**Kick-off: quick-change tool holder for lathe turrets**

Shops that turn small batches lose time resetting tools. They need a static clamping unit that stays in the turret and takes preset cutting heads, changed by one operator with a hand key. Plan for 1,000 a year, in one size.

**It must fit**
- A VDI 50 turret station to ISO 10889: toothed shank 50 mm in diameter and 78 mm long, with coolant from a 16 mm pin 37 mm off the axis.
- ISO 26622 size 40 heads: hollow 1:10 taper shank, 30 mm at the gauge and 25 mm long, with a 40 mm face. Inside are bores of 18 and 21 mm, two opposite ball holes whose walls lean 35°, and two 10 mm slots at 90° to them. The ball holes vary by ±0.1 mm along the axis.

**Targets**
- Nose no more than 70 mm ahead of the turret face. Stay within a 110 mm circle, and within 42 mm of the axis on either side, where the next stations begin.
- The front 20 mm no wider than 45 mm, to reach past the chuck.
- No more than 2.6 kg without a head.
- A cutting force of 4 kN across the axis, 35 mm ahead of the nose face, must not tip the head.
- Clamp or release within half a turn of an 8 mm hexagon key from the side, with at most 16 Nm. Release must also free a stuck taper.
- Stay clamped under vibration with no outside supply.
- Pass 100 bar coolant to the head and keep it out of the grease.
- Tip height is set once, at our works.
- Greasing at most twice a year, without dismantling.

We are a precision turning and milling shop with hardening and grinding. We have no forging press and will buy no dies. One fitter assembles the units with hand tools.

The designer's answer:

**What holds the head down**

The cut tries to tip the head about the rim of its 40 mm face. That takes 4 kN × 35 mm / 20 mm = 7 kN of pull, with no help counted from the taper. The head needs taper and face contact together, so the socket is made for the taper to bear 0.25 mm before the face closes. Pressing the taper home over that distance uses up some of the pull; how much must be worked out before release. Two balls pushed outward into the head's holes do the pulling. A rod sliding on the axis pushes the balls.

**Fitting it between socket and turret**

The key comes from the side, so a cross cam moves the rod. The length from nose face to turret face adds up as follows:
- socket, 25.5 mm
- seat of the ball carrier, 8.8 mm
- gap, 0.2 mm
- cam bore, 22 mm
- wall behind the cam, 3.5 mm

That is 60 mm. The springs go into the hollow shank, which takes no length from the machine.

| Choice | Taken | Alternative | Why it loses |
|---|---|---|---|
| Rod drive | cam, 150° swing | screw | 6 mm of stroke at 1 mm pitch is six turns; a 12 mm lead on a 12 mm screw climbs at 18° and would run back |
| Cam to rod | through springs | rigid link | ±0.1 mm in the head moves the rod's stopping point by 1.9 mm, so a fixed throw jams or stops short |
| Springs | in the shank | ahead of the flange | 60 + 42.7 = 103 mm, against 70 |
| Ball carrier | separate canister | one piece with the body | its ball bores could only be drilled through the nose wall, and tip height could not be set |
| Body outline | flare with flats | full 98 mm cylinder behind the nose | about 2.2 kg with its bores counted as full of steel parts, plus 0.7 kg of hollow shank: over 2.6 kg |

**Turning spring force into pull**

Each rod track has a pocket, a 45° exit that lifts the ball quickly, and a 13° ramp that wedges it. The ball bores lean 15° toward the nose. Over the last 2.8 mm of rod travel each ball rises 0.69 mm, which draws the head in by 0.69 × (tan 35° − tan 15°) = 0.30 mm. This gives ±0.15 mm of take-up and a ratio of 2.8 / 0.298 = 9.4 without friction. Upright bores would give only about 6.

Friction takes much of this. With greased contacts (friction 0.1) I estimate a ratio of four. The springs must therefore give more than 7 / 4 = 1.75 kN.

I choose 24 disc springs of 28 × 14.2 × 1.5 mm, facing alternately. Pressed 0.37 mm each, they give 2.2 kN. The last 2.8 mm adds 0.12 mm each and brings 2.85 kN. If the rod is blocked for the whole stroke, each disc is pressed 0.62 mm of its 0.65 mm, so the pack still yields, at about 3.5 kN. Twelve discs would go solid and jam the cam. The yoke's window is 6.2 mm longer than the post, to leave room for this.

**A cam that stays shut**

The post is offset by 3.3 mm. It swings from 35° short of one dead centre to 5° past the other, so the stroke is 3.3 × (cos 35° + cos 5°) = 6.0 mm. Past centre, the discs press the cam against its stop.

Turning torque peaks near 2.2 kN × 3.3 mm = 7.3 Nm. Friction of 0.1 on the post and bearings adds 3 to 4 Nm.

A dog-point screw stands in a groove of the cam. It ends the swing at both ends and keeps the cam in. At 16 Nm it sees 16 / 0.0096 = 1.7 kN, or 70 MPa of shear in its 5.5 mm point.

On release the post pushes the window's front wall. The balls drop into their pockets and the rod's tip knocks the head out. The rod screws into the yoke with M8 × 1, so half turns set the knock-out in 0.5 mm steps and keep the two tracks under the balls.

**Coolant past the grease**

Coolant runs from the flange's back through a 2.5 mm slanted drilling to a port in the canister. It enters a 1.4 mm gap between rod and yoke and leaves by two 2 mm jets in the rod's tip. The gap meets the port when the unit is locked. O-rings on both sides of the gap keep coolant from the balls and springs.

Pressure on the 12 mm tip adds 10 MPa × 112 mm² = 1.1 kN to the rod's pull. The canister is therefore sized for (2.85 + 1.1) × 4 = 16 kN. Beside its ball bores it keeps 136 mm², so the mean stress is 118 MPa. The peak at the edges of these bores, and fatigue there, are still to be calculated. The shim it bears on sees 16 kN / 71 mm² = 225 MPa.

**Setting height and ramp position**

Two M5 cone points press on one canister key, either side of its middle, and rock the canister to set tip height. Four M6 cone points then lock it. Their dimples lie 0.3 mm behind them, so tightening draws the canister forward onto its shim. The shim comes in 0.3 to 0.6 mm and is picked so that a gauge head locks at mid-ramp.

**Pieces and how we make them**

One thousand a year is too few for dies, so nearly everything is turned from bar.

| Piece | Material | Process | What it asks of the shape |
|---|---|---|---|
| Body | 20MnCr5 | turn, mill, drill, carburise, grind | bores that open to the rear |
| Canister | tool steel S7 | turn, mill, drill, harden, grind, coat ball bores | keys cut from a turned collar; through bore |
| Shim | stainless 301 | laser-cut from hard strip | one outline for all thicknesses |
| Lock rod | 20MnCr5 | turn, mill, gun-drill, carburise, grind, coat tracks | tracks that a ball mill can follow |
| Yoke | S7 | turn, mill, harden, grind | through window with round corners |
| Cam | S7 | turn, mill, broach, harden, grind | steps that fall toward the inner end; chip room under the hexagon |
| Follower | 16MnCr5 | turn, slot, carburise, grind | flat bearing faces |
| Spring nut | 42CrMo4 | turn, tap, mill, temper | spanner flats |
| Rear cap | 11SMnPb30 | turn, thread, drill | thread relief |

Discs, two 9 mm balls, set screws, grease plug, index pin and eight FKM O-rings are bought. The balls get their dry lubricant here, along with the bores and tracks.

**Assembly by one fitter**

1. Put follower and discs on the yoke's tail and wind the nut down until the stack is 42.7 mm long. Thread lock holds it.
2. Fit the canister's bore seal, push the yoke's stem in from the rear and screw the rod, with its two seals, in from the front, so no seal passes another. Thread lock holds the rod.
3. Add greased balls, their O-ring keeper, shim, head seal and port seal.
4. Slide this cartridge into the body from the rear. Set tip height and lock the canister.
5. Push the cam in from the side. Fit stop screw and grease plug.
6. Check pull and knock-out on a gauge head, then fit cap and shank seal and pressure test.

**Check against the brief**

| Target | Verdict |
|---|---|
| VDI 50 station | sizes met: 50 × 78 mm shank, 16 mm inlet at 37 mm; the thin shank wall is to be tested |
| Size 40 heads | to be confirmed: socket depth, ball position and canister fits are my estimates of ISO 26622 and must be checked before release |
| ±0.1 mm in the ball holes | met: ±0.15 mm, with the right shim and if the ball position above is confirmed |
| Nose within 70 mm | met: 60 mm, or 62 mm over the rod's tip when open |
| 110 mm circle, 42 mm sides | met: 98 mm and 37 mm |
| Front 20 mm within 45 mm | met: 40 mm wide for 23 mm |
| 2.6 kg | met: about 2.3 kg calculated |
| No tipping at 4 kN | to be tested: estimated pull 8.8 to 11.4 kN, greased or on the dry lubricant alone, against 7 kN plus what the taper takes; **missed if both are gone** (friction 0.17), at 5.7 to 7.3 kN |
| Half a turn | met: 150° |
| 16 Nm | to be tested: 10 to 11 Nm greased when clamping; the torque to free a stuck taper isn't known yet |
| Frees a stuck taper | to be tested: set for 0.5 to 1 mm of knock-out |
| Stays clamped | to be tested: 5° past centre, held by the discs |
| 100 bar, grease kept dry | to be tested |
| Tip height set at works | to be tested: the key's 0.05 mm play in the head's slot remains |
| Greasing | access met, through a plug and through the socket; interval to be tested |

Three weak spots stay open. With grease alone, the pull would fall to 5.7 kN once the grease is gone, at least 1.3 kN short. The ramps, ball bores and balls therefore carry a bonded dry lubricant, to keep friction near 0.1 and the pull near 8.8 kN. At about 0.01 mm thick, it takes 0.04 of the 0.06 mm play between ball and bore. Whether the film lasts half a year of clamping, with coolant about, must be tested. If it doesn't, stronger springs or other ramp angles must bring the pull without it above 7 kN plus what the taper takes, within the 16 Nm at the key. The balls press the ramps with an estimated 3.3 to 3.8 GPa, so the ramps must be hard and ground, to a case depth that I have yet to work out. The shank wall is only 2.9 mm under the tooth roots, because the springs need a 30.5 mm bore; the turret wedge's pressure there must be tested, and if it squeezes the bore, smaller discs must make room for a sleeve that backs the wall, as the 30 mm canister has to pass through this bore.

design.py (build123d, millimetres) builds the pieces and their assembly, and ends with product, the parts list, where each made piece names the folder of its shop programs. Its other words: bodies: what moves as one, the first standing still; joins: how the copies of a body hold; joints: a tree, each at 0 in the pose drawn; holds_by: the pair that keeps a setting, or hand, or load; stops: copies that meet at the end of a range; loops: pins that close a linkage; followers: pushed along until they touch; order: each copy with the way it comes from, and how far; show: about six seconds of the product at work; stands: false if it is held, hung or bolted down; mounted: what a wall, door or bench holds; along: threaded on before the wire is fixed; pushed: stays until it is moved on; part_of: the larger machine; yearly: how many are made in a year; spec: the ratings, loads, sizes and flows of such a product.

FILE: design.py
"""Axial clamping unit for a lathe turret: VDI shank, size 40 ball-lock socket, 150 degree cam and disc springs."""

from math import cos, hypot, radians, sin, sqrt, tan

from build123d import *


# Body, canister, lock rod and yoke share one origin: x runs from the nose face toward the turret. The unit stands open.
BREAK = 0.5  # edge chamfers and lead-ins
ROOT_R = 0.5  # roots of stems, journal and prongs
CORD, GLAND_W, GLAND_DEPTH = 1.5, 2, 1.2  # O-rings, squeezed 20 %

# Nose, flare and flange
NOSE_D, NOSE_L = 40, 23
GAUGE_L = 60
FLANGE_D, RIM_X = 98, 47.5
TOP_FLAT, SIDE_FLAT = 32.5, 37

# Shank to ISO 10889 (DIN 69880), VDI 50
SHANK_D, SHANK_L, SHANK_CHAMFER = 50, 78, 1
END_X = GAUGE_L + SHANK_L
TOOTH_FLAT, FLAT_X = 20, 71
TEETH, TOOTH_X, TOOTH_PITCH, TOOTH_DEPTH = 12, 74.5, 4, 1.85
NECK_D, NECK_W, SHANK_CORD = 47.3, 3.15, 2.62  # seat of the shank's O-ring
INLET_D, INLET_R, INLET_DEPTH = 16, 37, 6  # takes the turret's coolant pin

# Socket to ISO 26622, size 40: a 1:10 taper that bears on two bands.
# Its depth and the canister's barrel, pilot, keys and ball places are estimates of the standard's sizes
MOUTH_D, MOUTH_L = 31.5, 2.5
TAPER_D, TAPER = 30, 1 / 10
DRAW_IN = 0.25  # a head's taper bears this far before its face does
RELIEF_X = (8, 18)
RELIEF_DEPTH = 0.25
SOCKET_L = 25.5  # for a shank 25 long

# Bores behind the socket. The canister is a slip fit, and bears on the shoulder through a shim
SHIM_D, SHIM_BORE, SHIM_T = 29.8, 27.9, 0.5  # 0.3 to 0.6, picked so that a gauge head locks on the middle of the ramps
SHOULDER_X = SOCKET_L - SHIM_T
SEAT_D, SEAT_END, SEAT_PLAY = 30, 34.3, 0.02
BORE_D = 30.5
CAP_D, CAP_HEAD = 35, 2
CAP_THREAD, CAP_PITCH, CAP_THREAD_L = 32, 1.5, 12
FEED_D, FEED_X, FEED_L, FEED_ANGLE = 2.5, 29.9, 30, 42  # coolant drilling from the inlet to the canister

# Two M5 screws rock the canister by its near key, to set the centre height. Four M6 screws then lock it: their seats
# lie behind them and in turn to either side, so the cone points draw it to the shoulder and hold it from turning both ways
LOCK_X, LOCK_ANGLES = 29, (45, 135, 225, 315)
LOCK_WELL_D, LOCK_WELL_R = 8.5, 21
LOCK_D, LOCK_HEX = 6, 3
LOCK_L, LOCK_TIP = 8, 1.5  # ISO 4027
DIMPLE_D, DIMPLE_OFFSET, DIMPLE_PILOT = 6, 0.3, 2.5
LOCK_TOP = (SEAT_D - DIMPLE_D + LOCK_TIP) / 2 + hypot(DIMPLE_OFFSET, DIMPLE_OFFSET) + LOCK_L
KEY_SCREW_X, KEY_SCREW_Z = 21.6, 3.8
KEY_WELL_D, KEY_WELL_Y = 6, 18.8
SET_D, SET_HEX = 5, 2.5
SET_L, SET_TIP = 6, 1.25  # ISO 4027

# Canister. Its pilot seals in the head's 18 mm bore, and its barrel enters the 21 mm bore
CANISTER_X, PILOT_D, PILOT_CHAMFER = -0.5, 17.9, 1
FINE_CORD, PILOT_GROOVE_X, PILOT_GROOVE_W, PILOT_GROOVE_D = 1, 1.8, 1.3, 16.4
BARREL_D, BARREL_CONE = 20.9, (3.8, 5.5)
KEY_X, KEY_W, KEY_TOP = 18.5, 9.95, 12.8  # for the head's 10 mm slots
KEY_LEAD_L, KEY_LEAD = 1.4, 0.8  # turns a head that comes in askew
BALL_D, BALL_X, BALL_R, BALL_BORE, BALL_LEAN = 9, 14.3, 5.9, 9.06, 15  # the bores lean toward the nose
KEEPER_X, KEEPER_W, KEEPER_GROOVE_D, KEEPER_BORE = 8.4, 1.1, 18.7, 18.5  # a sunk O-ring is the lip of both ball bores
PORT_D, PORT_ANGLE = 2.5, 13
PORT_CORD, PORT_SEAT_D, PORT_FLOOR = 1.78, 7.2, 13.47  # an O-ring round the port, squeezed 14 to 28 % by the round seat
GUIDE_D = 12
GUIDE_END, BORE_SEAL_X = 33.3, 30.4
UNDERCUT_D, UNDERCUT_RAMP = 12.8, 0.8
BALL_UNDERCUT_X, PORT_UNDERCUT_X = (8.5, 19.9), (27, 29.9)  # the rod's seal passes the first unsqueezed; the second spreads the coolant

# Cam; angles are seen from the key's side, anticlockwise from +x
CAM_X, CAM_BORE, CAM_FACE, CAM_PLAY = 45.5, 22, 34, 0.04
CAM_MOUTH_D, CAM_MOUTH_Y, CAM_LEAD = 22.7, 33.2, 0.6  # the seal passes the flare's edge unsqueezed
HEX, HEX_DEPTH, HEX_BREAK = 8.1, 8, 0.3  # for an 8 mm key, ISO 2936
HEX_PILOT_D, HEX_PILOT_DEPTH = 8, 10  # chip room for the broach
SWING, MARK_ANGLE = 150, 137
INDEX_D, INDEX_L, INDEX_R, INDEX_DEPTH = 1.5, 6, 7.5, 5
OPEN_MARK_D, OPEN_MARK_R, LOCKED_MARK_D, LOCKED_MARK_R = 2, 11.7, 1.5, 13
POST_D, POST_HALF, THROW, PAST_CENTRE, POST_PLAY = 14, 15.5, 3.3, 5, 0.1
JOURNAL_D, JOURNAL_L, CAM_FLOOR = 7, 9, 16
CAM_SEAL_Z = 29.8
POST_ANGLE = SWING - PAST_CENTRE
POST_AT = (THROW * cos(radians(POST_ANGLE)), THROW * sin(radians(POST_ANGLE)))
STROKE = THROW * cos(radians(PAST_CENTRE)) - POST_AT[0]

# With the plug in the far flat out, grease goes in along a flat on the journal, and a pin pushes the cam out
PLUG_D, PLUG_PITCH, PLUG_L, PLUG_HEX, PLUG_TAPPED = 8, 1, 8, 4, 11  # DIN 906
GREASE_FLAT = 3

# From the flange's underside, a dog point stands in a groove of the cam: it keeps the cam in, and the groove's ends stop the swing
STOP_D, STOP_L, STOP_HEX, DOG_D, DOG_L = 8, 16, 4, 5.5, 4  # ISO 4028
STOP_Y, STOP_ANGLE, STOP_TIP_R, STOP_WELL_D, STOP_WELL_R = 22, -80, 8.3, 8.5, 25
STOP_GROOVE_W, STOP_FLOOR, STOP_CUTTER_D, STOP_RUN_OUT = 5.6, 8, 12, 10  # the milled part ends so many degrees short of the drilled ends

# Lock rod. It enters the canister from the front and the yoke from the rear, so no seal passes another.
# It is screwed into the yoke, by half turns, until its tip knocks a head out by 0.5 to 1
ROD_D, TIP_X = 11.96, -2
JET_D, JET_Y = 2, 3
ROD_SEAL_X = (0, 19.5)
NECK_X, STEM_X = 22.3, 23.7  # the gap between rod and yoke meets the canister's port when locked
STUD_THREAD, FINE_PITCH, STUD_END, STUD_NECK_D, STUD_NECK_W = 8, 1, 31.5, 6.7, 2.5
TRACK_R, CREST_R = 4.65, 1.5  # across the ball tracks, and along the crest between exit and ramp
EXIT_L, EXIT_ANGLE, RAMP_L, RAMP_ANGLE = 2.1, 45, 5.5, 13

# Yoke. Its window is a whole stroke longer than the post, so the discs limit the pull wherever the rod is stopped
STEM_LEAD_L, STEM_LEAD, STEM_TAPPED, STEM_DRILLED = 1, 0.4, 32.3, 33.8
YOKE_X, YOKE_END, YOKE_D, YOKE_W, YOKE_CHAMFER = 33.5, 60, 30, 16, 4
WINDOW_Z, WINDOW_R, WINDOW_SPARE = (-7.7, 10.7), 6.5, 6.2
WINDOW_X = CAM_X + POST_AT[0] - POST_D / 2 - POST_PLAY / 2
WINDOW_L = POST_D + WINDOW_SPARE
TAIL_D, TAIL_END, TAIL_THREAD_L = 14, 119.5, 14  # guide and M14 x 1 thread are one diameter, and longer than the free stack

# Spring pack. A head stops the rod 0 to 2.8 short of its stroke, which takes up 0.15 either way in its ball seats. The follower goes on,
# and the discs pull with 2.2 to 2.85 kN, which greased ramps and balls make four times as much. In an empty socket the pack moves with the rod.
FOLLOWER_D, FOLLOWER_BORE, FOLLOWER_WEB, FOLLOWER_SLOT = 30, 14.06, 5, 17
FOLLOWER_X = WINDOW_X + POST_D + POST_PLAY
PRONG_L = YOKE_END - FOLLOWER_X
DISCS, DISC_OD, DISC_ID, DISC_T = 24, 28, 14.2, 1.5  # DIN 2093 A
DISC_FREE, DISC_FITTED = 2.15, 1.78  # preloaded to 2.2 kN
STACK_X = YOKE_END + FOLLOWER_WEB
NUT_X = STACK_X + DISCS * DISC_FITTED
NUT_D, NUT_L, NUT_COLLAR, NUT_FLATS = 30.3, 9, 4, 24  # the collar guides the tail in the shank's bore

# Rear cap
CAP_PLAY, CAP_L, CAP_RELIEF_D, CAP_RELIEF_W = 0.2, 12, 29.6, 3
SPANNER_D, SPANNER_R = 3, 11  # for a pin spanner; through them the spring room vents and drains into the turret's bore


def polar(r, angle):
    return r * cos(radians(angle)), r * sin(radians(angle))


def taper_r(x):
    return (TAPER_D - (x - MOUTH_L + DRAW_IN) * TAPER) / 2


def groove(x, r, depth=GLAND_DEPTH, width=GLAND_W):
    """The four corners of a groove in a half section, along +x."""
    return [(x, r), (x, r - depth), (x + width, r - depth), (x + width, r)]


def ball_place(up):
    """A ball's centre in its pocket, and the way in which it rises; up is 1 or -1."""
    rise, forward = polar(1, BALL_LEAN)
    return Vector(BALL_X, 0, up * BALL_R), Vector(-forward, 0, up * rise)


def ball_track():
    """Centre line of a track as (x, z): pocket, corner between steep exit and ramp, end of the ramp."""
    pocket = BALL_R + TRACK_R - BALL_D / 2
    knee = pocket + EXIT_L * tan(radians(EXIT_ANGLE))
    return [(BALL_X, pocket), (BALL_X - EXIT_L, knee), (BALL_X - EXIT_L - RAMP_L, knee + RAMP_L * tan(radians(RAMP_ANGLE)))]


def undercut(front, rear):
    """The four corners of an undercut in the canister's bore, from the rear."""
    return [(rear, GUIDE_D / 2), (rear - UNDERCUT_RAMP, UNDERCUT_D / 2), (front + UNDERCUT_RAMP, UNDERCUT_D / 2), (front, GUIDE_D / 2)]


def drilled(plane, d, depth, point=140):
    """The room of a drilled hole, from the plane's origin against its normal."""
    with BuildSketch(Plane(plane.origin, plane.x_dir, plane.y_dir)) as half:
        Polygon((0, 0), (d / 2, 0), (d / 2, depth), (0, depth + d / 2 / tan(radians(point / 2))), align=None)
    return revolve(half.sketch, Axis(plane.origin, plane.z_dir), mode=Mode.PRIVATE)


def radial(x, r, angle, across=0):
    """A plane at radius r that looks outward; the angle turns it about x from the top."""
    return Plane(Rot(angle, 0, 0) * Pos(x, across, r))


def round_cam(r, angle):
    """A plane at the cam's stop groove, r from its axis, that looks outward; in the cam's own frame."""
    return Plane((*polar(r, angle), STOP_Y), (0, 0, 1), (*polar(1, angle), 0))


def side(x, y, z):
    """A plane that looks toward the key's side."""
    return Plane((x, y, z), (1, 0, 0), (0, -1, 0))


CAM_PLACE = side(CAM_X, 0, 0).location
STOP_SEAT = Plane(CAM_PLACE * round_cam(STOP_WELL_R, STOP_ANGLE).location)
FAR_FLAT = Plane((CAM_X, SIDE_FLAT, 0), (1, 0, 0), (0, 1, 0))
INLET = Plane((GAUGE_L, 0, -INLET_R), (0, 1, 0), (1, 0, 0))
FEED_WAY = Vector(cos(radians(FEED_ANGLE)), 0, -sin(radians(FEED_ANGLE)))
FEED_MOUTH = Vector(FEED_X, 0, -SEAT_D / 2) + FEED_WAY * FEED_L
PORT_SEAT = radial(FEED_X, PORT_FLOOR, 180)
PORT = Plane(PORT_SEAT.origin, (0, 1, 0), (sin(radians(PORT_ANGLE)), 0, -cos(radians(PORT_ANGLE)))).offset(BREAK)
DIMPLES = [radial(LOCK_X + DIMPLE_OFFSET, SEAT_D / 2, a, (-1) ** i * DIMPLE_OFFSET) for i, a in enumerate(LOCK_ANGLES)]
OPEN_MARK = polar(OPEN_MARK_R, MARK_ANGLE)
LOCKED_MARK = polar(LOCKED_MARK_R, MARK_ANGLE - SWING)


def make_body():
    with BuildPart() as body:
        with BuildSketch():
            Polygon(
                (0, MOUTH_D / 2), (0, NOSE_D / 2), (NOSE_L, NOSE_D / 2), (RIM_X, FLANGE_D / 2), (GAUGE_L, FLANGE_D / 2),
                (GAUGE_L, NECK_D / 2), (GAUGE_L + NECK_W, NECK_D / 2), (GAUGE_L + NECK_W, SHANK_D / 2),
                (END_X - SHANK_CHAMFER, SHANK_D / 2), (END_X, SHANK_D / 2 - SHANK_CHAMFER),
                (END_X, CAP_D / 2 + BREAK), (END_X - BREAK, CAP_D / 2), (END_X - CAP_HEAD, CAP_D / 2),
                (END_X - CAP_HEAD, CAP_THREAD / 2), (END_X - CAP_HEAD - CAP_THREAD_L, CAP_THREAD / 2),
                (END_X - CAP_HEAD - CAP_THREAD_L, BORE_D / 2), (SEAT_END + 2 * BREAK, BORE_D / 2), (SEAT_END, SEAT_D / 2),
                (SHOULDER_X, SEAT_D / 2), (SHOULDER_X, taper_r(SHOULDER_X)),
                (RELIEF_X[1], taper_r(RELIEF_X[1])), (RELIEF_X[1] - BREAK, taper_r(RELIEF_X[1] - BREAK) + RELIEF_DEPTH),
                (RELIEF_X[0] + BREAK, taper_r(RELIEF_X[0] + BREAK) + RELIEF_DEPTH), (RELIEF_X[0], taper_r(RELIEF_X[0])),
                (MOUTH_L, taper_r(MOUTH_L)), (MOUTH_L, MOUTH_D / 2), align=None)
        revolve(axis=Axis.X)

        # Flats on the flange
        split(bisect_by=Plane.XY.offset(TOP_FLAT), keep=Keep.BOTTOM)
        split(bisect_by=Plane.XZ.offset(SIDE_FLAT), keep=Keep.BOTTOM)
        split(bisect_by=Plane.XZ.offset(-SIDE_FLAT), keep=Keep.TOP)

        # Flat and 90 degree teeth on the shank
        with BuildSketch(Plane.XZ):
            with Locations((FLAT_X, TOOTH_FLAT)):
                Rectangle(SHANK_L, SHANK_D, align=Align.MIN)
            with Locations([(TOOTH_X + i * TOOTH_PITCH, TOOTH_FLAT) for i in range(TEETH)]):
                RegularPolygon(TOOTH_DEPTH, 4)
        extrude(amount=SHANK_D / 2, both=True, mode=Mode.SUBTRACT)

        # Cross bore for the cam, with the marks for open and locked
        with BuildSketch(Plane.XY.shift_origin((CAM_X, 0, 0))):
            Polygon((0, -SIDE_FLAT), (CAM_MOUTH_D / 2, -SIDE_FLAT), (CAM_MOUTH_D / 2, -CAM_MOUTH_Y), (CAM_BORE / 2, CAM_LEAD - CAM_MOUTH_Y),
                    (CAM_BORE / 2, CAM_FLOOR), (JOURNAL_D / 2, CAM_FLOOR), (JOURNAL_D / 2, SIDE_FLAT - PLUG_TAPPED),
                    (PLUG_D / 2, SIDE_FLAT - PLUG_TAPPED), (PLUG_D / 2, SIDE_FLAT), (0, SIDE_FLAT), align=None)
        revolve(axis=Axis((CAM_X, 0, 0), (0, 1, 0)), mode=Mode.SUBTRACT)
        with Locations(side(CAM_X, -SIDE_FLAT, 0)):
            with Locations(OPEN_MARK):
                Hole(OPEN_MARK_D / 2, SIDE_FLAT - CAM_FACE)
            with Locations(LOCKED_MARK):
                Cone(0, LOCKED_MARK_D / 2, LOCKED_MARK_D / 2, align=(Align.CENTER, Align.CENTER, Align.MAX), mode=Mode.SUBTRACT)

        # Wells and tapped holes for the set screws
        lock_seats = [radial(LOCK_X, LOCK_WELL_R, a) for a in LOCK_ANGLES]
        key_seats = [side(KEY_SCREW_X, -KEY_WELL_Y, z) for z in (-KEY_SCREW_Z, KEY_SCREW_Z)]
        for seats, well, tapped, depth in ((lock_seats, LOCK_WELL_D, LOCK_D, 1.5 * LOCK_D), (key_seats, KEY_WELL_D, SET_D, 1.5 * SET_D),
                                           ([STOP_SEAT], STOP_WELL_D, STOP_D, STOP_WELL_R - STOP_FLOOR)):
            with BuildSketch(*seats):
                Circle(well / 2)
            extrude(amount=FLANGE_D / 2, mode=Mode.SUBTRACT)
            with BuildSketch(*seats):
                Circle(tapped / 2)
            extrude(amount=-depth, mode=Mode.SUBTRACT)

        # From the back: coolant inlet and drilling
        add(drilled(INLET, INLET_D, INLET_DEPTH, 118), mode=Mode.SUBTRACT)
        with Locations(INLET):
            Cone(INLET_D / 2, INLET_D / 2 + BREAK, BREAK, align=(Align.CENTER, Align.CENTER, Align.MAX), mode=Mode.SUBTRACT)
        add(drilled(Plane(FEED_MOUTH, (0, 1, 0), FEED_WAY), FEED_D, FEED_L + 2), mode=Mode.SUBTRACT)
    return body.part


def make_canister():
    seat_r, recess_r = (SEAT_D - SEAT_PLAY) / 2, YOKE_D / 2 - YOKE_CHAMFER + BREAK / 2
    with BuildPart() as canister:
        with BuildSketch():
            Polygon(
                (CANISTER_X, 0), (CANISTER_X, PILOT_D / 2 - PILOT_CHAMFER / 2), (CANISTER_X + PILOT_CHAMFER, PILOT_D / 2),
                *groove(PILOT_GROOVE_X, PILOT_D / 2, (PILOT_D - PILOT_GROOVE_D) / 2, PILOT_GROOVE_W),
                (BARREL_CONE[0], PILOT_D / 2), (BARREL_CONE[1], BARREL_D / 2),
                *groove(KEEPER_X - KEEPER_W / 2, BARREL_D / 2, (BARREL_D - KEEPER_GROOVE_D) / 2, KEEPER_W), (SOCKET_L, BARREL_D / 2),
                (SOCKET_L, seat_r - BREAK / 2), (SOCKET_L + BREAK / 2, seat_r), (SEAT_END, seat_r), (SEAT_END, 0), align=None)
        revolve(axis=Axis.X)

        # Two keys with a lead-in
        with BuildSketch(Plane.XZ):
            Polygon((KEY_X, 0), (SOCKET_L, 0), (SOCKET_L, KEY_W / 2), (KEY_X + KEY_LEAD_L, KEY_W / 2), (KEY_X, KEY_W / 2 - KEY_LEAD), align=None)
            mirror(about=Plane.XZ)
        extrude(amount=KEY_TOP, both=True)

        # The guide bore, with a recess for the yoke
        with BuildSketch():
            Polygon(
                (CANISTER_X, 0), (SEAT_END, 0), (SEAT_END, recess_r + SEAT_END - GUIDE_END), (GUIDE_END, recess_r),
                (GUIDE_END, GUIDE_D / 2 + BREAK / 2), (GUIDE_END - BREAK / 2, GUIDE_D / 2), *groove(BORE_SEAL_X, GUIDE_D / 2, -GLAND_DEPTH)[::-1],
                *undercut(*PORT_UNDERCUT_X), *undercut(*BALL_UNDERCUT_X), (CANISTER_X + UNDERCUT_RAMP, GUIDE_D / 2), (CANISTER_X, UNDERCUT_D / 2), align=None)
        revolve(axis=Axis.X, mode=Mode.SUBTRACT)

        # Ball bores, coolant port with its seal's seat, dimples for the cone points
        for up in (1, -1):
            centre, way = ball_place(up)
            add(drilled(Plane(centre + way * BALL_D, (0, 1, 0), way), BALL_BORE, 1.3 * BALL_D, 180), mode=Mode.SUBTRACT)
        with BuildSketch(PORT_SEAT):
            Circle(PORT_SEAT_D / 2)
        extrude(amount=PORT_CORD, mode=Mode.SUBTRACT)
        add(drilled(PORT, PORT_D, PORT_FLOOR - GUIDE_D / 3), mode=Mode.SUBTRACT)
        for dimple in DIMPLES:
            add(drilled(dimple, DIMPLE_PILOT, DIMPLE_PILOT, 118), mode=Mode.SUBTRACT)
            with Locations(dimple):
                Cone(0, DIMPLE_D / 2, DIMPLE_D / 2, align=(Align.CENTER, Align.CENTER, Align.MAX), mode=Mode.SUBTRACT)
    return canister.part


def make_shim():
    with BuildPart() as shim:
        with BuildSketch():
            Circle(SHIM_D / 2)
            Circle(SHIM_BORE / 2, mode=Mode.SUBTRACT)
        extrude(amount=SHIM_T)
    return shim.part


def make_lock_rod():
    # A ball track: a steep exit from the pocket, a rounded crest, then the locking ramp
    with BuildPart() as track:
        with BuildLine(Plane.XZ) as path:
            FilletPolyline(*ball_track(), radius=CREST_R + TRACK_R)
        ends = [Plane(path.line @ t, (0, 1, 0), path.line % t * (2 * t - 1)) for t in (0, 1)]
        with BuildSketch(ends[0]):
            Circle(TRACK_R)
        sweep()
        with Locations(ends):
            Sphere(TRACK_R, arc_size1=0, align=None)

    r = ROD_D / 2
    with BuildPart() as rod:
        with BuildSketch():
            Polygon(
                (TIP_X, 0), (TIP_X, r - BREAK), (TIP_X + BREAK, r), *groove(ROD_SEAL_X[0], r), *groove(ROD_SEAL_X[1], r),
                (NECK_X, r), *groove(NECK_X, STUD_THREAD / 2, (STUD_THREAD - STUD_NECK_D) / 2, STUD_NECK_W)[1:],
                (STUD_END - BREAK, STUD_THREAD / 2), (STUD_END, STUD_THREAD / 2 - BREAK), (STUD_END, 0), align=None)
        revolve(axis=Axis.X)
        add([track.part, track.part.rotate(Axis.X, 180)], mode=Mode.SUBTRACT)

        # Two jets, which open into the neck; they also take a pin spanner
        for y in (-JET_Y, JET_Y):
            add(drilled(Plane((TIP_X, y, 0), (0, 1, 0), (-1, 0, 0)), JET_D, NECK_X + JET_D - TIP_X), mode=Mode.SUBTRACT)
    return rod.part


def make_yoke():
    r, core_r = ROD_D / 2, (STUD_THREAD - FINE_PITCH) / 2
    with BuildPart() as yoke:
        with BuildSketch():
            Polygon(
                (STEM_DRILLED, 0), (STEM_DRILLED, core_r), (STEM_TAPPED, core_r), (STEM_TAPPED, STUD_THREAD / 2), (STEM_X, STUD_THREAD / 2),
                (STEM_X, r - STEM_LEAD), (STEM_X + STEM_LEAD_L, r), (YOKE_X, r), (YOKE_X, YOKE_D / 2 - YOKE_CHAMFER), (YOKE_X + YOKE_CHAMFER, YOKE_D / 2),
                (YOKE_END, YOKE_D / 2), (YOKE_END, TAIL_D / 2), (TAIL_END - FINE_PITCH, TAIL_D / 2), (TAIL_END, TAIL_D / 2 - FINE_PITCH), (TAIL_END, 0), align=None)
            fillet([vertices().sort_by_distance(root)[0] for root in ((YOKE_X, r, 0), (YOKE_END, TAIL_D / 2, 0))], ROOT_R)
        revolve(axis=Axis.X)

        # Two flats, and the window for the cam's post with a lead-in on the key's side
        split(bisect_by=Plane.XZ.offset(YOKE_W / 2), keep=Keep.BOTTOM)
        split(bisect_by=Plane.XZ.offset(-YOKE_W / 2), keep=Keep.TOP)
        with BuildSketch(Plane.XZ):
            with Locations((WINDOW_X, WINDOW_Z[0])):
                RectangleRounded(WINDOW_L, WINDOW_Z[1] - WINDOW_Z[0], WINDOW_R, align=Align.MIN)
        extrude(amount=YOKE_W, both=True, mode=Mode.SUBTRACT)
        chamfer(faces().filter_by(Plane.XZ).sort_by(Axis.Y)[0].inner_wires()[0].edges(), BREAK)
    return yoke.part


def make_cam():
    """Along z, with the hexagon socket up and the origin on the lock rod's axis."""
    r, journal_r, tip = (CAM_BORE - CAM_PLAY) / 2, (JOURNAL_D - CAM_PLAY) / 2, -POST_HALF - JOURNAL_L
    with BuildPart() as cam:
        # The journal, its root within the outline of the post, and the flat for grease on its unloaded side
        with BuildSketch(Plane.XZ):
            Polygon((0, tip), (journal_r - BREAK, tip), (journal_r, tip + BREAK), (journal_r, -POST_HALF), (r, -POST_HALF), (r, POST_HALF), (0, POST_HALF), align=None)
            fillet(vertices().sort_by_distance((journal_r, -POST_HALF, 0))[0], ROOT_R)
        revolve(axis=Axis.Z)
        with Locations(POST_AT):
            Cylinder(POST_D / 2, 2 * CAM_FACE, mode=Mode.INTERSECT)
        with Locations(Rot(0, 0, POST_ANGLE) * Pos(GREASE_FLAT, 0, -POST_HALF)):
            Box(POST_D, POST_D, JOURNAL_L, align=(Align.MIN, Align.CENTER, Align.MAX), mode=Mode.SUBTRACT)

        # The head with its seal's groove
        with BuildSketch(Plane.XZ):
            Polygon((0, POST_HALF), (r - BREAK, POST_HALF), (r, POST_HALF + BREAK), *[p[::-1] for p in groove(CAM_SEAL_Z, r)],
                    (r, CAM_FACE - BREAK), (r - BREAK, CAM_FACE), (0, CAM_FACE), align=None)
        revolve(axis=Axis.Z)

        # The stop groove and its two round ends
        with BuildSketch(Plane.XY.offset(STOP_Y)):
            SlotArc(CenterArc((0, 0), STOP_FLOOR + STOP_CUTTER_D / 2, STOP_ANGLE + STOP_RUN_OUT, SWING - 2 * STOP_RUN_OUT), STOP_CUTTER_D)
        extrude(amount=STOP_GROOVE_W / 2, both=True, mode=Mode.SUBTRACT)
        for angle in (STOP_ANGLE, STOP_ANGLE + SWING):
            add(drilled(round_cam(r, angle), STOP_GROOVE_W, r - STOP_FLOOR, 118), mode=Mode.SUBTRACT)

        # Hexagon socket and the index pin's hole
        face = Plane.XY.offset(CAM_FACE)
        with BuildSketch(face):
            RegularPolygon(HEX / 2, 6, major_radius=False, rotation=MARK_ANGLE + 30)
        extrude(amount=-HEX_DEPTH, mode=Mode.SUBTRACT)
        chamfer(faces().sort_by(Axis.Z)[-1].inner_wires()[0].edges(), HEX_BREAK)
        add(drilled(face, HEX_PILOT_D, HEX_PILOT_DEPTH), mode=Mode.SUBTRACT)
        add(drilled(face.shift_origin((*polar(INDEX_R, MARK_ANGLE), CAM_FACE)), INDEX_D, INDEX_DEPTH), mode=Mode.SUBTRACT)
    return cam.part


def make_follower():
    """Its two prongs straddle the yoke and bear on the cam's post, at x = 0."""
    with BuildPart() as follower:
        with BuildSketch():
            with Locations((0, FOLLOWER_BORE / 2)):
                Rectangle(PRONG_L + FOLLOWER_WEB, (FOLLOWER_D - FOLLOWER_BORE) / 2, align=Align.MIN)
            chamfer(vertices().group_by(Axis.Y)[-1], BREAK)
        revolve(axis=Axis.X)
        with BuildSketch():
            RectangleRounded(2 * PRONG_L, FOLLOWER_SLOT, ROOT_R)
        extrude(amount=FOLLOWER_D, both=True, mode=Mode.SUBTRACT)
        chamfer(edges().filter_by(GeomType.CIRCLE).filter_by(lambda e: abs(2 * e.radius - FOLLOWER_BORE) < 0.01), BREAK)
    return follower.part


def make_spring_nut():
    """It winds the stack down to its fitted length, which sets the preload, and is thread-locked there."""
    with BuildPart() as nut:
        with BuildSketch():
            with Locations((0, TAIL_D / 2)):
                Rectangle(NUT_L, (NUT_D - TAIL_D) / 2, align=Align.MIN)
            chamfer(vertices().group_by(Axis.Y)[-1], BREAK / 2)
        revolve(axis=Axis.X)
        with BuildSketch(Plane.YZ.offset(NUT_COLLAR)):
            Rectangle(2 * NUT_D, 2 * NUT_D)
            Rectangle(NUT_FLATS, 2 * NUT_D, mode=Mode.SUBTRACT)
        extrude(amount=NUT_L, mode=Mode.SUBTRACT)
    return nut.part


def make_rear_cap():
    """The origin lies under the head, which seats in the shank's counterbore."""
    r, tip = (CAP_D - CAP_PLAY) / 2, CAP_HEAD - CAP_L
    with BuildPart() as cap:
        with BuildSketch():
            Polygon(
                (tip, 0), (tip, CAP_THREAD / 2 - 1), (tip + 1, CAP_THREAD / 2), *groove(-CAP_RELIEF_W, CAP_THREAD / 2, (CAP_THREAD - CAP_RELIEF_D) / 2, CAP_RELIEF_W)[:3],
                (0, r), (CAP_HEAD - BREAK, r), (CAP_HEAD, r - BREAK), (CAP_HEAD, 0), align=None)
        revolve(axis=Axis.X)
        with Locations(Plane.YZ.offset(CAP_HEAD)), Locations((-SPANNER_R, 0), (SPANNER_R, 0)):
            Hole(SPANNER_D / 2)
    return cap.part


# Bought parts
def make_disc_spring():
    """As it sits in the stack: pressed down from DISC_FREE to DISC_FITTED."""
    with BuildPart() as disc:
        with BuildSketch(Plane.XZ):
            Polygon((DISC_OD / 2, 0), (DISC_OD / 2, DISC_T), (DISC_ID / 2, DISC_FITTED), (DISC_ID / 2, DISC_FITTED - DISC_T), align=None)
        revolve(axis=Axis.Z)
    return disc.part


def make_set_screw(d, length, key, point_d, point_l=0):
    cone = 0.6 if point_l else (d - point_d) / 2
    with BuildPart() as screw:
        with BuildSketch(Plane.XZ):
            point = [(point_d / 2, point_l - length)] if point_l else []
            Polygon((0, 0), (0, -length), (point_d / 2, -length), *point, (d / 2, point_l + cone - length),
                    (d / 2, -BREAK), (d / 2 - BREAK, 0), align=None)
        revolve(axis=Axis.Z)
        with BuildSketch():
            RegularPolygon(key / 2, 6, major_radius=False)
        extrude(amount=-0.8 * key, mode=Mode.SUBTRACT)
    return screw.part


def make_canister_screw():
    return make_set_screw(LOCK_D, LOCK_L, LOCK_HEX, LOCK_TIP)


def make_key_screw():
    return make_set_screw(SET_D, SET_L, SET_HEX, SET_TIP)


def make_stop_screw():
    return make_set_screw(STOP_D, STOP_L, STOP_HEX, DOG_D, DOG_L)


def make_grease_plug():
    return make_set_screw(PLUG_D, PLUG_L, PLUG_HEX, PLUG_D - PLUG_PITCH)


def make_pin(d, length):
    with BuildPart() as pin:
        Cylinder(d / 2, length, align=(Align.CENTER, Align.CENTER, Align.MIN))
        chamfer(edges().filter_by(GeomType.CIRCLE), d / 10)
    return pin.part


def make_ball():
    with BuildPart() as ball:
        Sphere(BALL_D / 2)
    return ball.part


def make_o_ring(bore, cord=CORD):
    with BuildPart() as ring:
        Torus((bore + cord) / 2, cord / 2)
    return ring.part


# O-rings of FKM, 80 Shore A: bore and cord
RINGS = {"Rod seal": (9.5, CORD), "Bore seal": (11.5, CORD), "Head seal": (16, FINE_CORD), "Port seal": (3.68, PORT_CORD),
         "Ball keeper": (KEEPER_BORE, FINE_CORD), "Cam seal": (19, CORD), "Shank seal": (47.29, SHANK_CORD)}
HEIGHT = FLANGE_D / 2  # of the axis

if __name__ == "__main__":
    unit = Location((0, 0, HEIGHT))
    cam = unit * CAM_PLACE
    disc, ball, canister_screw, key_screw = make_disc_spring(), make_ball(), make_canister_screw(), make_key_screw()
    ring = {name: make_o_ring(*size) for name, size in RINGS.items()}

    def on_axis(x, way=1):
        return unit * Location((x, 0, 0), (0, 90 * way, 0))

    assembly = Compound(children=[
        unit * make_body(),  # Body-1
        unit * make_canister(),  # Canister-1
        on_axis(SHOULDER_X) * make_shim(),  # Shim-1
        unit * make_lock_rod(),  # Lock rod-1
        unit * make_yoke(),  # Yoke-1
        cam * make_cam(),  # Cam-1
        unit * Location((FOLLOWER_X, 0, 0)) * make_follower(),  # Follower-1
        unit * Location((NUT_X, 0, 0)) * make_spring_nut(),  # Spring nut-1
        unit * Location((END_X - CAP_HEAD, 0, 0)) * make_rear_cap(),  # Rear cap-1
        *[on_axis(STACK_X + (i + i % 2) * DISC_FITTED, (-1) ** i) * disc for i in range(DISCS)],  # Disc spring
        *[unit * Location(ball_place(up)[0]) * ball for up in (1, -1)],  # Ball
        *[unit * radial(LOCK_X, LOCK_TOP, a).location * canister_screw for a in LOCK_ANGLES],  # Canister screw
        *[unit * side(KEY_SCREW_X, -KEY_TOP - SET_L, z).location * key_screw for z in (KEY_SCREW_Z, -KEY_SCREW_Z)],  # Key screw
        cam * round_cam(STOP_TIP_R + STOP_L, STOP_ANGLE).location * make_stop_screw(),  # Stop screw-1
        unit * FAR_FLAT.location * make_grease_plug(),  # Grease plug-1
        cam * Location((*polar(INDEX_R, MARK_ANGLE), CAM_FACE - INDEX_DEPTH)) * make_pin(INDEX_D, INDEX_L),  # Index pin-1
        *[on_axis(x + GLAND_W / 2) * ring["Rod seal"] for x in ROD_SEAL_X],  # Rod seal
        on_axis(BORE_SEAL_X + GLAND_W / 2) * ring["Bore seal"],  # Bore seal-1
        on_axis(PILOT_GROOVE_X + PILOT_GROOVE_W / 2) * ring["Head seal"],  # Head seal-1
        unit * radial(FEED_X, (PORT_FLOOR + SEAT_D / 2) / 2, 180).location * ring["Port seal"],  # Port seal-1
        on_axis(KEEPER_X) * ring["Ball keeper"],  # Ball keeper-1
        cam * Location((0, 0, CAM_SEAL_Z + GLAND_W / 2)) * ring["Cam seal"],  # Cam seal-1
        on_axis(GAUGE_L + NECK_W / 2) * ring["Shank seal"],  # Shank seal-1
    ])

FRONT, REAR, NEAR = [-1, 0, 0], [1, 0, 0], [0, -1, 0]
DARK, GREY = "blackened steel", "#6b6867 steel"
STACK = [f"Disc spring-{i + 1}" for i in range(DISCS)]
CANISTER_SCREWS = [f"Canister screw-{i + 1}" for i in range(len(LOCK_ANGLES))]
BALLS = (("upper", "Ball-1", 1), ("lower", "Ball-2", -1))
TO_KEEPER = Vector(KEEPER_X - BALL_X, (KEEPER_BORE + FINE_CORD) / 2 - BALL_R).rotate(Axis.Z, -BALL_LEAN)
BALL_LIFT = TO_KEEPER.Y - sqrt(((BALL_D + FINE_CORD) / 2) ** 2 - TO_KEEPER.X ** 2)


def thread(male, d, pitch, start, end, axis=Axis.X):
    return {"male": male, "d": d, "pitch": pitch, "from": list(axis.position + axis.direction * start), "to": list(axis.position + axis.direction * end)}


def put(copies, way, travel):
    return {"put": copies.split(", "), "from": way, "travel": travel}


product = {
    "name": "Axial VDI clamping unit with a size 40 ball-lock socket",
    "yearly": 1000,
    "part_of": "lathe turret",
    "stands": False,
    "mounted": ["Body-1"],
    "pieces": {
        # The body is black only where it isn't ground: shank, taper and nose face are bright
        "Body": {"folder": "body", "material": "case-hardening steel 20MnCr5", "finish": DARK,
                 "threads": [thread(False, CAP_THREAD, CAP_PITCH, END_X - CAP_HEAD, END_X - CAP_HEAD - CAP_THREAD_L)]},
        # The canister's ball bores, the rod's tracks and the balls carry a bonded dry lubricant, about 0.01 thick
        "Canister": {"folder": "canister", "material": "tool steel S7", "finish": GREY},
        "Shim": {"folder": "shim", "material": "stainless spring steel 301", "finish": "steel"},
        "Lock rod": {"folder": "lock_rod", "material": "case-hardening steel 20MnCr5", "finish": GREY,
                     "threads": [thread(True, STUD_THREAD, FINE_PITCH, NECK_X + STUD_NECK_W, STUD_END)]},
        "Yoke": {"folder": "yoke", "material": "tool steel S7", "finish": GREY,
                 "threads": [thread(False, STUD_THREAD, FINE_PITCH, STEM_X, STEM_TAPPED), thread(True, TAIL_D, FINE_PITCH, TAIL_END - TAIL_THREAD_L, TAIL_END)]},
        "Cam": {"folder": "cam", "material": "tool steel S7", "finish": GREY},
        "Follower": {"folder": "follower", "material": "case-hardening steel 16MnCr5", "finish": "steel"},
        "Spring nut": {"folder": "spring_nut", "material": "alloy steel 42CrMo4", "finish": DARK, "threads": [thread(False, TAIL_D, FINE_PITCH, 0, NUT_L)]},
        "Rear cap": {"folder": "rear_cap", "material": "free-cutting steel 11SMnPb30", "finish": DARK,
                     "threads": [thread(True, CAP_THREAD, CAP_PITCH, CAP_HEAD - CAP_L, -CAP_RELIEF_W)]},
        "Disc spring": {"bought": f"disc spring DIN 2093 A 28, free height {DISC_FREE}, drawn preloaded to {DISC_FITTED}", "material": "spring steel 51CrV4", "finish": "phosphated, dark grey", "grams": 5.4},
        "Ball": {"bought": f"BALL {BALL_D}", "material": "stainless steel 440C", "finish": "bonded dry lubricant, dark grey"},
        "Canister screw": {"bought": "cone-point set screw ISO 4027 M6 x 8", "material": "alloy steel 45H", "finish": GREY, "grams": 1.1,
                           "threads": [thread(True, LOCK_D, 1, 0, (LOCK_D - LOCK_TIP) / 2 - LOCK_L, Axis.Z)]},
        "Key screw": {"bought": "cone-point set screw ISO 4027 M5 x 6", "material": "alloy steel 45H", "finish": GREY, "grams": 0.6,
                      "threads": [thread(True, SET_D, 0.8, 0, (SET_D - SET_TIP) / 2 - SET_L, Axis.Z)]},
        "Stop screw": {"bought": "dog-point set screw ISO 4028 M8 x 16", "material": "alloy steel 45H", "finish": DARK, "grams": 4.5,
                       "threads": [thread(True, STOP_D, 1.25, 0, DOG_L - STOP_L, Axis.Z)]},
        "Grease plug": {"bought": "taper screw plug DIN906 M8x1, steel, hexagon socket 4", "material": "mild steel S235", "finish": DARK, "grams": 2.5,
                        "threads": [{**thread(True, PLUG_D, PLUG_PITCH, 0, -PLUG_L, Axis.Z), "taper": "1:16"}]},
        "Index pin": {"bought": "grooved pin DIN 1473 1.5 x 6", "material": "stainless steel", "finish": "polished steel", "grams": 0.1},
        **{name: {"bought": f"ORING {bore}x{cord}", "material": "rubber FKM"} for name, (bore, cord) in RINGS.items()},
    },
    "bodies": {
        "frame": ["Body-1"],
        "cam": ["Cam-1", "Index pin-1", "Cam seal-1"],
        # With a head in, the follower slides on along the yoke's tail and squeezes the discs
        "rod": ["Lock rod-1", "Rod seal-1", "Rod seal-2", "Yoke-1", "Follower-1", *STACK, "Spring nut-1"],
        **{f"{name} ball": [ball] for name, ball, up in BALLS},
    },
    # The glue is anaerobic thread lock, of a grade that lets go for service
    "joins": [["Index pin-1", "Cam-1", "press"], ["Spring nut-1", "Yoke-1", "glue"], ["Lock rod-1", "Yoke-1", "glue"],
              *[[copy, "Body-1", "glue"] for copy in (*CANISTER_SCREWS, "Key screw-1", "Key screw-2", "Stop screw-1", "Rear cap-1")]],
    "joints": [
        # The seal's friction holds the cam only while the socket is empty; with a head in, the discs hold it past centre on its stop
        {"name": "lock", "type": "hinge", "on": "frame", "moves": "cam", "at": [CAM_X, 0, HEIGHT], "axis": [0, 1, 0], "range": [0, SWING], "holds_by": ["Cam seal-1", "Body-1"]},
        {"name": "draw", "type": "slide", "on": "frame", "moves": "rod", "at": [BALL_X, 0, HEIGHT], "axis": REAR, "range": [0, STROKE + POST_PLAY]},
        # The rod pushes the balls out, and the head pushes them back. In an empty socket the lower one may sink as far as the keeper:
        # its centre stays 1.1 inside the barrel, where even a head with no chamfer lifts it by a wedge of 30 degrees
        *[{"name": f"{name} lift", "type": "slide", "on": "frame", "moves": f"{name} ball", "at": [BALL_X, 0, HEIGHT + up * BALL_R],
           "axis": list(ball_place(up)[1]), "range": [0, BALL_LIFT], "holds_by": "load"} for name, ball, up in BALLS],
    ],
    # The slot is the gap between the window's front wall, which opens, and the follower's prongs, which lock
    "loops": [{"type": "slot", "between": ["rod", "cam"], "at": [CAM_X + POST_AT[0], 0, HEIGHT + POST_AT[1]], "axis": [0, 1, 0], "along": [0, 0, 1]}],
    "followers": [{"joint": f"{name} lift", "between": [ball, "Lock rod-1"], "pushed": True} for name, ball, up in BALLS],
    "stops": [{"joint": "lock", "at": at, "between": ["Cam-1", "Stop screw-1"]} for at in (0, SWING)]
    + [{"joint": f"{name} lift", "at": at, "between": [ball, other]} for name, ball, up in BALLS for at, other in ((0, "Lock rod-1"), (BALL_LIFT, "Ball keeper-1"))],
    "order": [
        {"group": "pack", "steps": [{"put": ["Yoke-1"]}, *[put(copy, REAR, 75) for copy in ("Follower-1", *STACK, "Spring nut-1")]]},
        {"group": "rod", "steps": [{"put": ["Lock rod-1"]}, put("Rod seal-2", REAR, 15), put("Rod seal-1", FRONT, 10)]},
        {"group": "cartridge", "steps": [
            {"put": ["Canister-1"]}, put("Bore seal-1", REAR, 10), put("@pack", REAR, 15), put("@rod", FRONT, 40),
            *[put(ball, list(ball_place(up)[1]), 20) for name, ball, up in BALLS],
            put("Ball keeper-1", FRONT, 15), put("Head seal-1", FRONT, 10), put("Shim-1", FRONT, 30), put("Port seal-1", [0, 0, -1], 10)]},
        {"group": "cam", "steps": [{"put": ["Cam-1"]}, put("Cam seal-1", NEAR, 10), put("Index pin-1", NEAR, 10)]},
        {"put": ["Body-1"]},
        put("@cartridge", REAR, 150),
        put("Key screw-1, Key screw-2", NEAR, 15),
        *[put(copy, list(radial(0, 0, a).z_dir), 25) for copy, a in zip(CANISTER_SCREWS, LOCK_ANGLES)],
        put("@cam", NEAR, 70), put("Stop screw-1", list(STOP_SEAT.z_dir), 45), put("Grease plug-1", list(FAR_FLAT.z_dir), 15),
        put("Rear cap-1", REAR, 20), put("Shank seal-1", REAR, 85),
    ],
    "show": [{"move": {"lock": SWING}, "seconds": 2}, {"move": {"lock": 0}, "seconds": 2}, {"move": {"lock": SWING}, "seconds": 2}],
    "spec": {
        "size": [END_X - TIP_X, 2 * SIDE_FLAT, HEIGHT + TOP_FLAT],
        "grams": 2300,
        "mates": [["Body-1", "VDI 50 holder"], ["Body-1", "ISO 26622 size 40 socket"], ["Cam-1", "ISO 2936 key 8"]],
        # The hand works through a loose 8 mm key: 10 to 11 Nm greased, of the 16 allowed
        "work": [{"drive": "lock", "by": "hand", "out": "draw", "travel": 5.9, "newtons": 3000, "rated": 16000}],
        "loads": [{"joint": "lock", "newton_metres": 16},
                  {"on": "Body-1", "newtons": 4000, "way": [0, 0, -1], "at": [0, 0, HEIGHT + NOSE_D / 2]},
                  {"on": "Canister-1", "newtons": 16000, "way": FRONT},  # the coolant presses on the rod's tip and adds to the discs' pull
                  {"in": "Canister-1", "bar": 100}],
        "flows": [{"of": "water-based coolant", "bar": 100, "in": [GAUGE_L - 2, 0, HEIGHT - INLET_R], "out": [STROKE + TIP_X + 1, JET_Y, HEIGHT],
                   "open": {"lock": SWING}, "bore": JET_D}],
    },
}
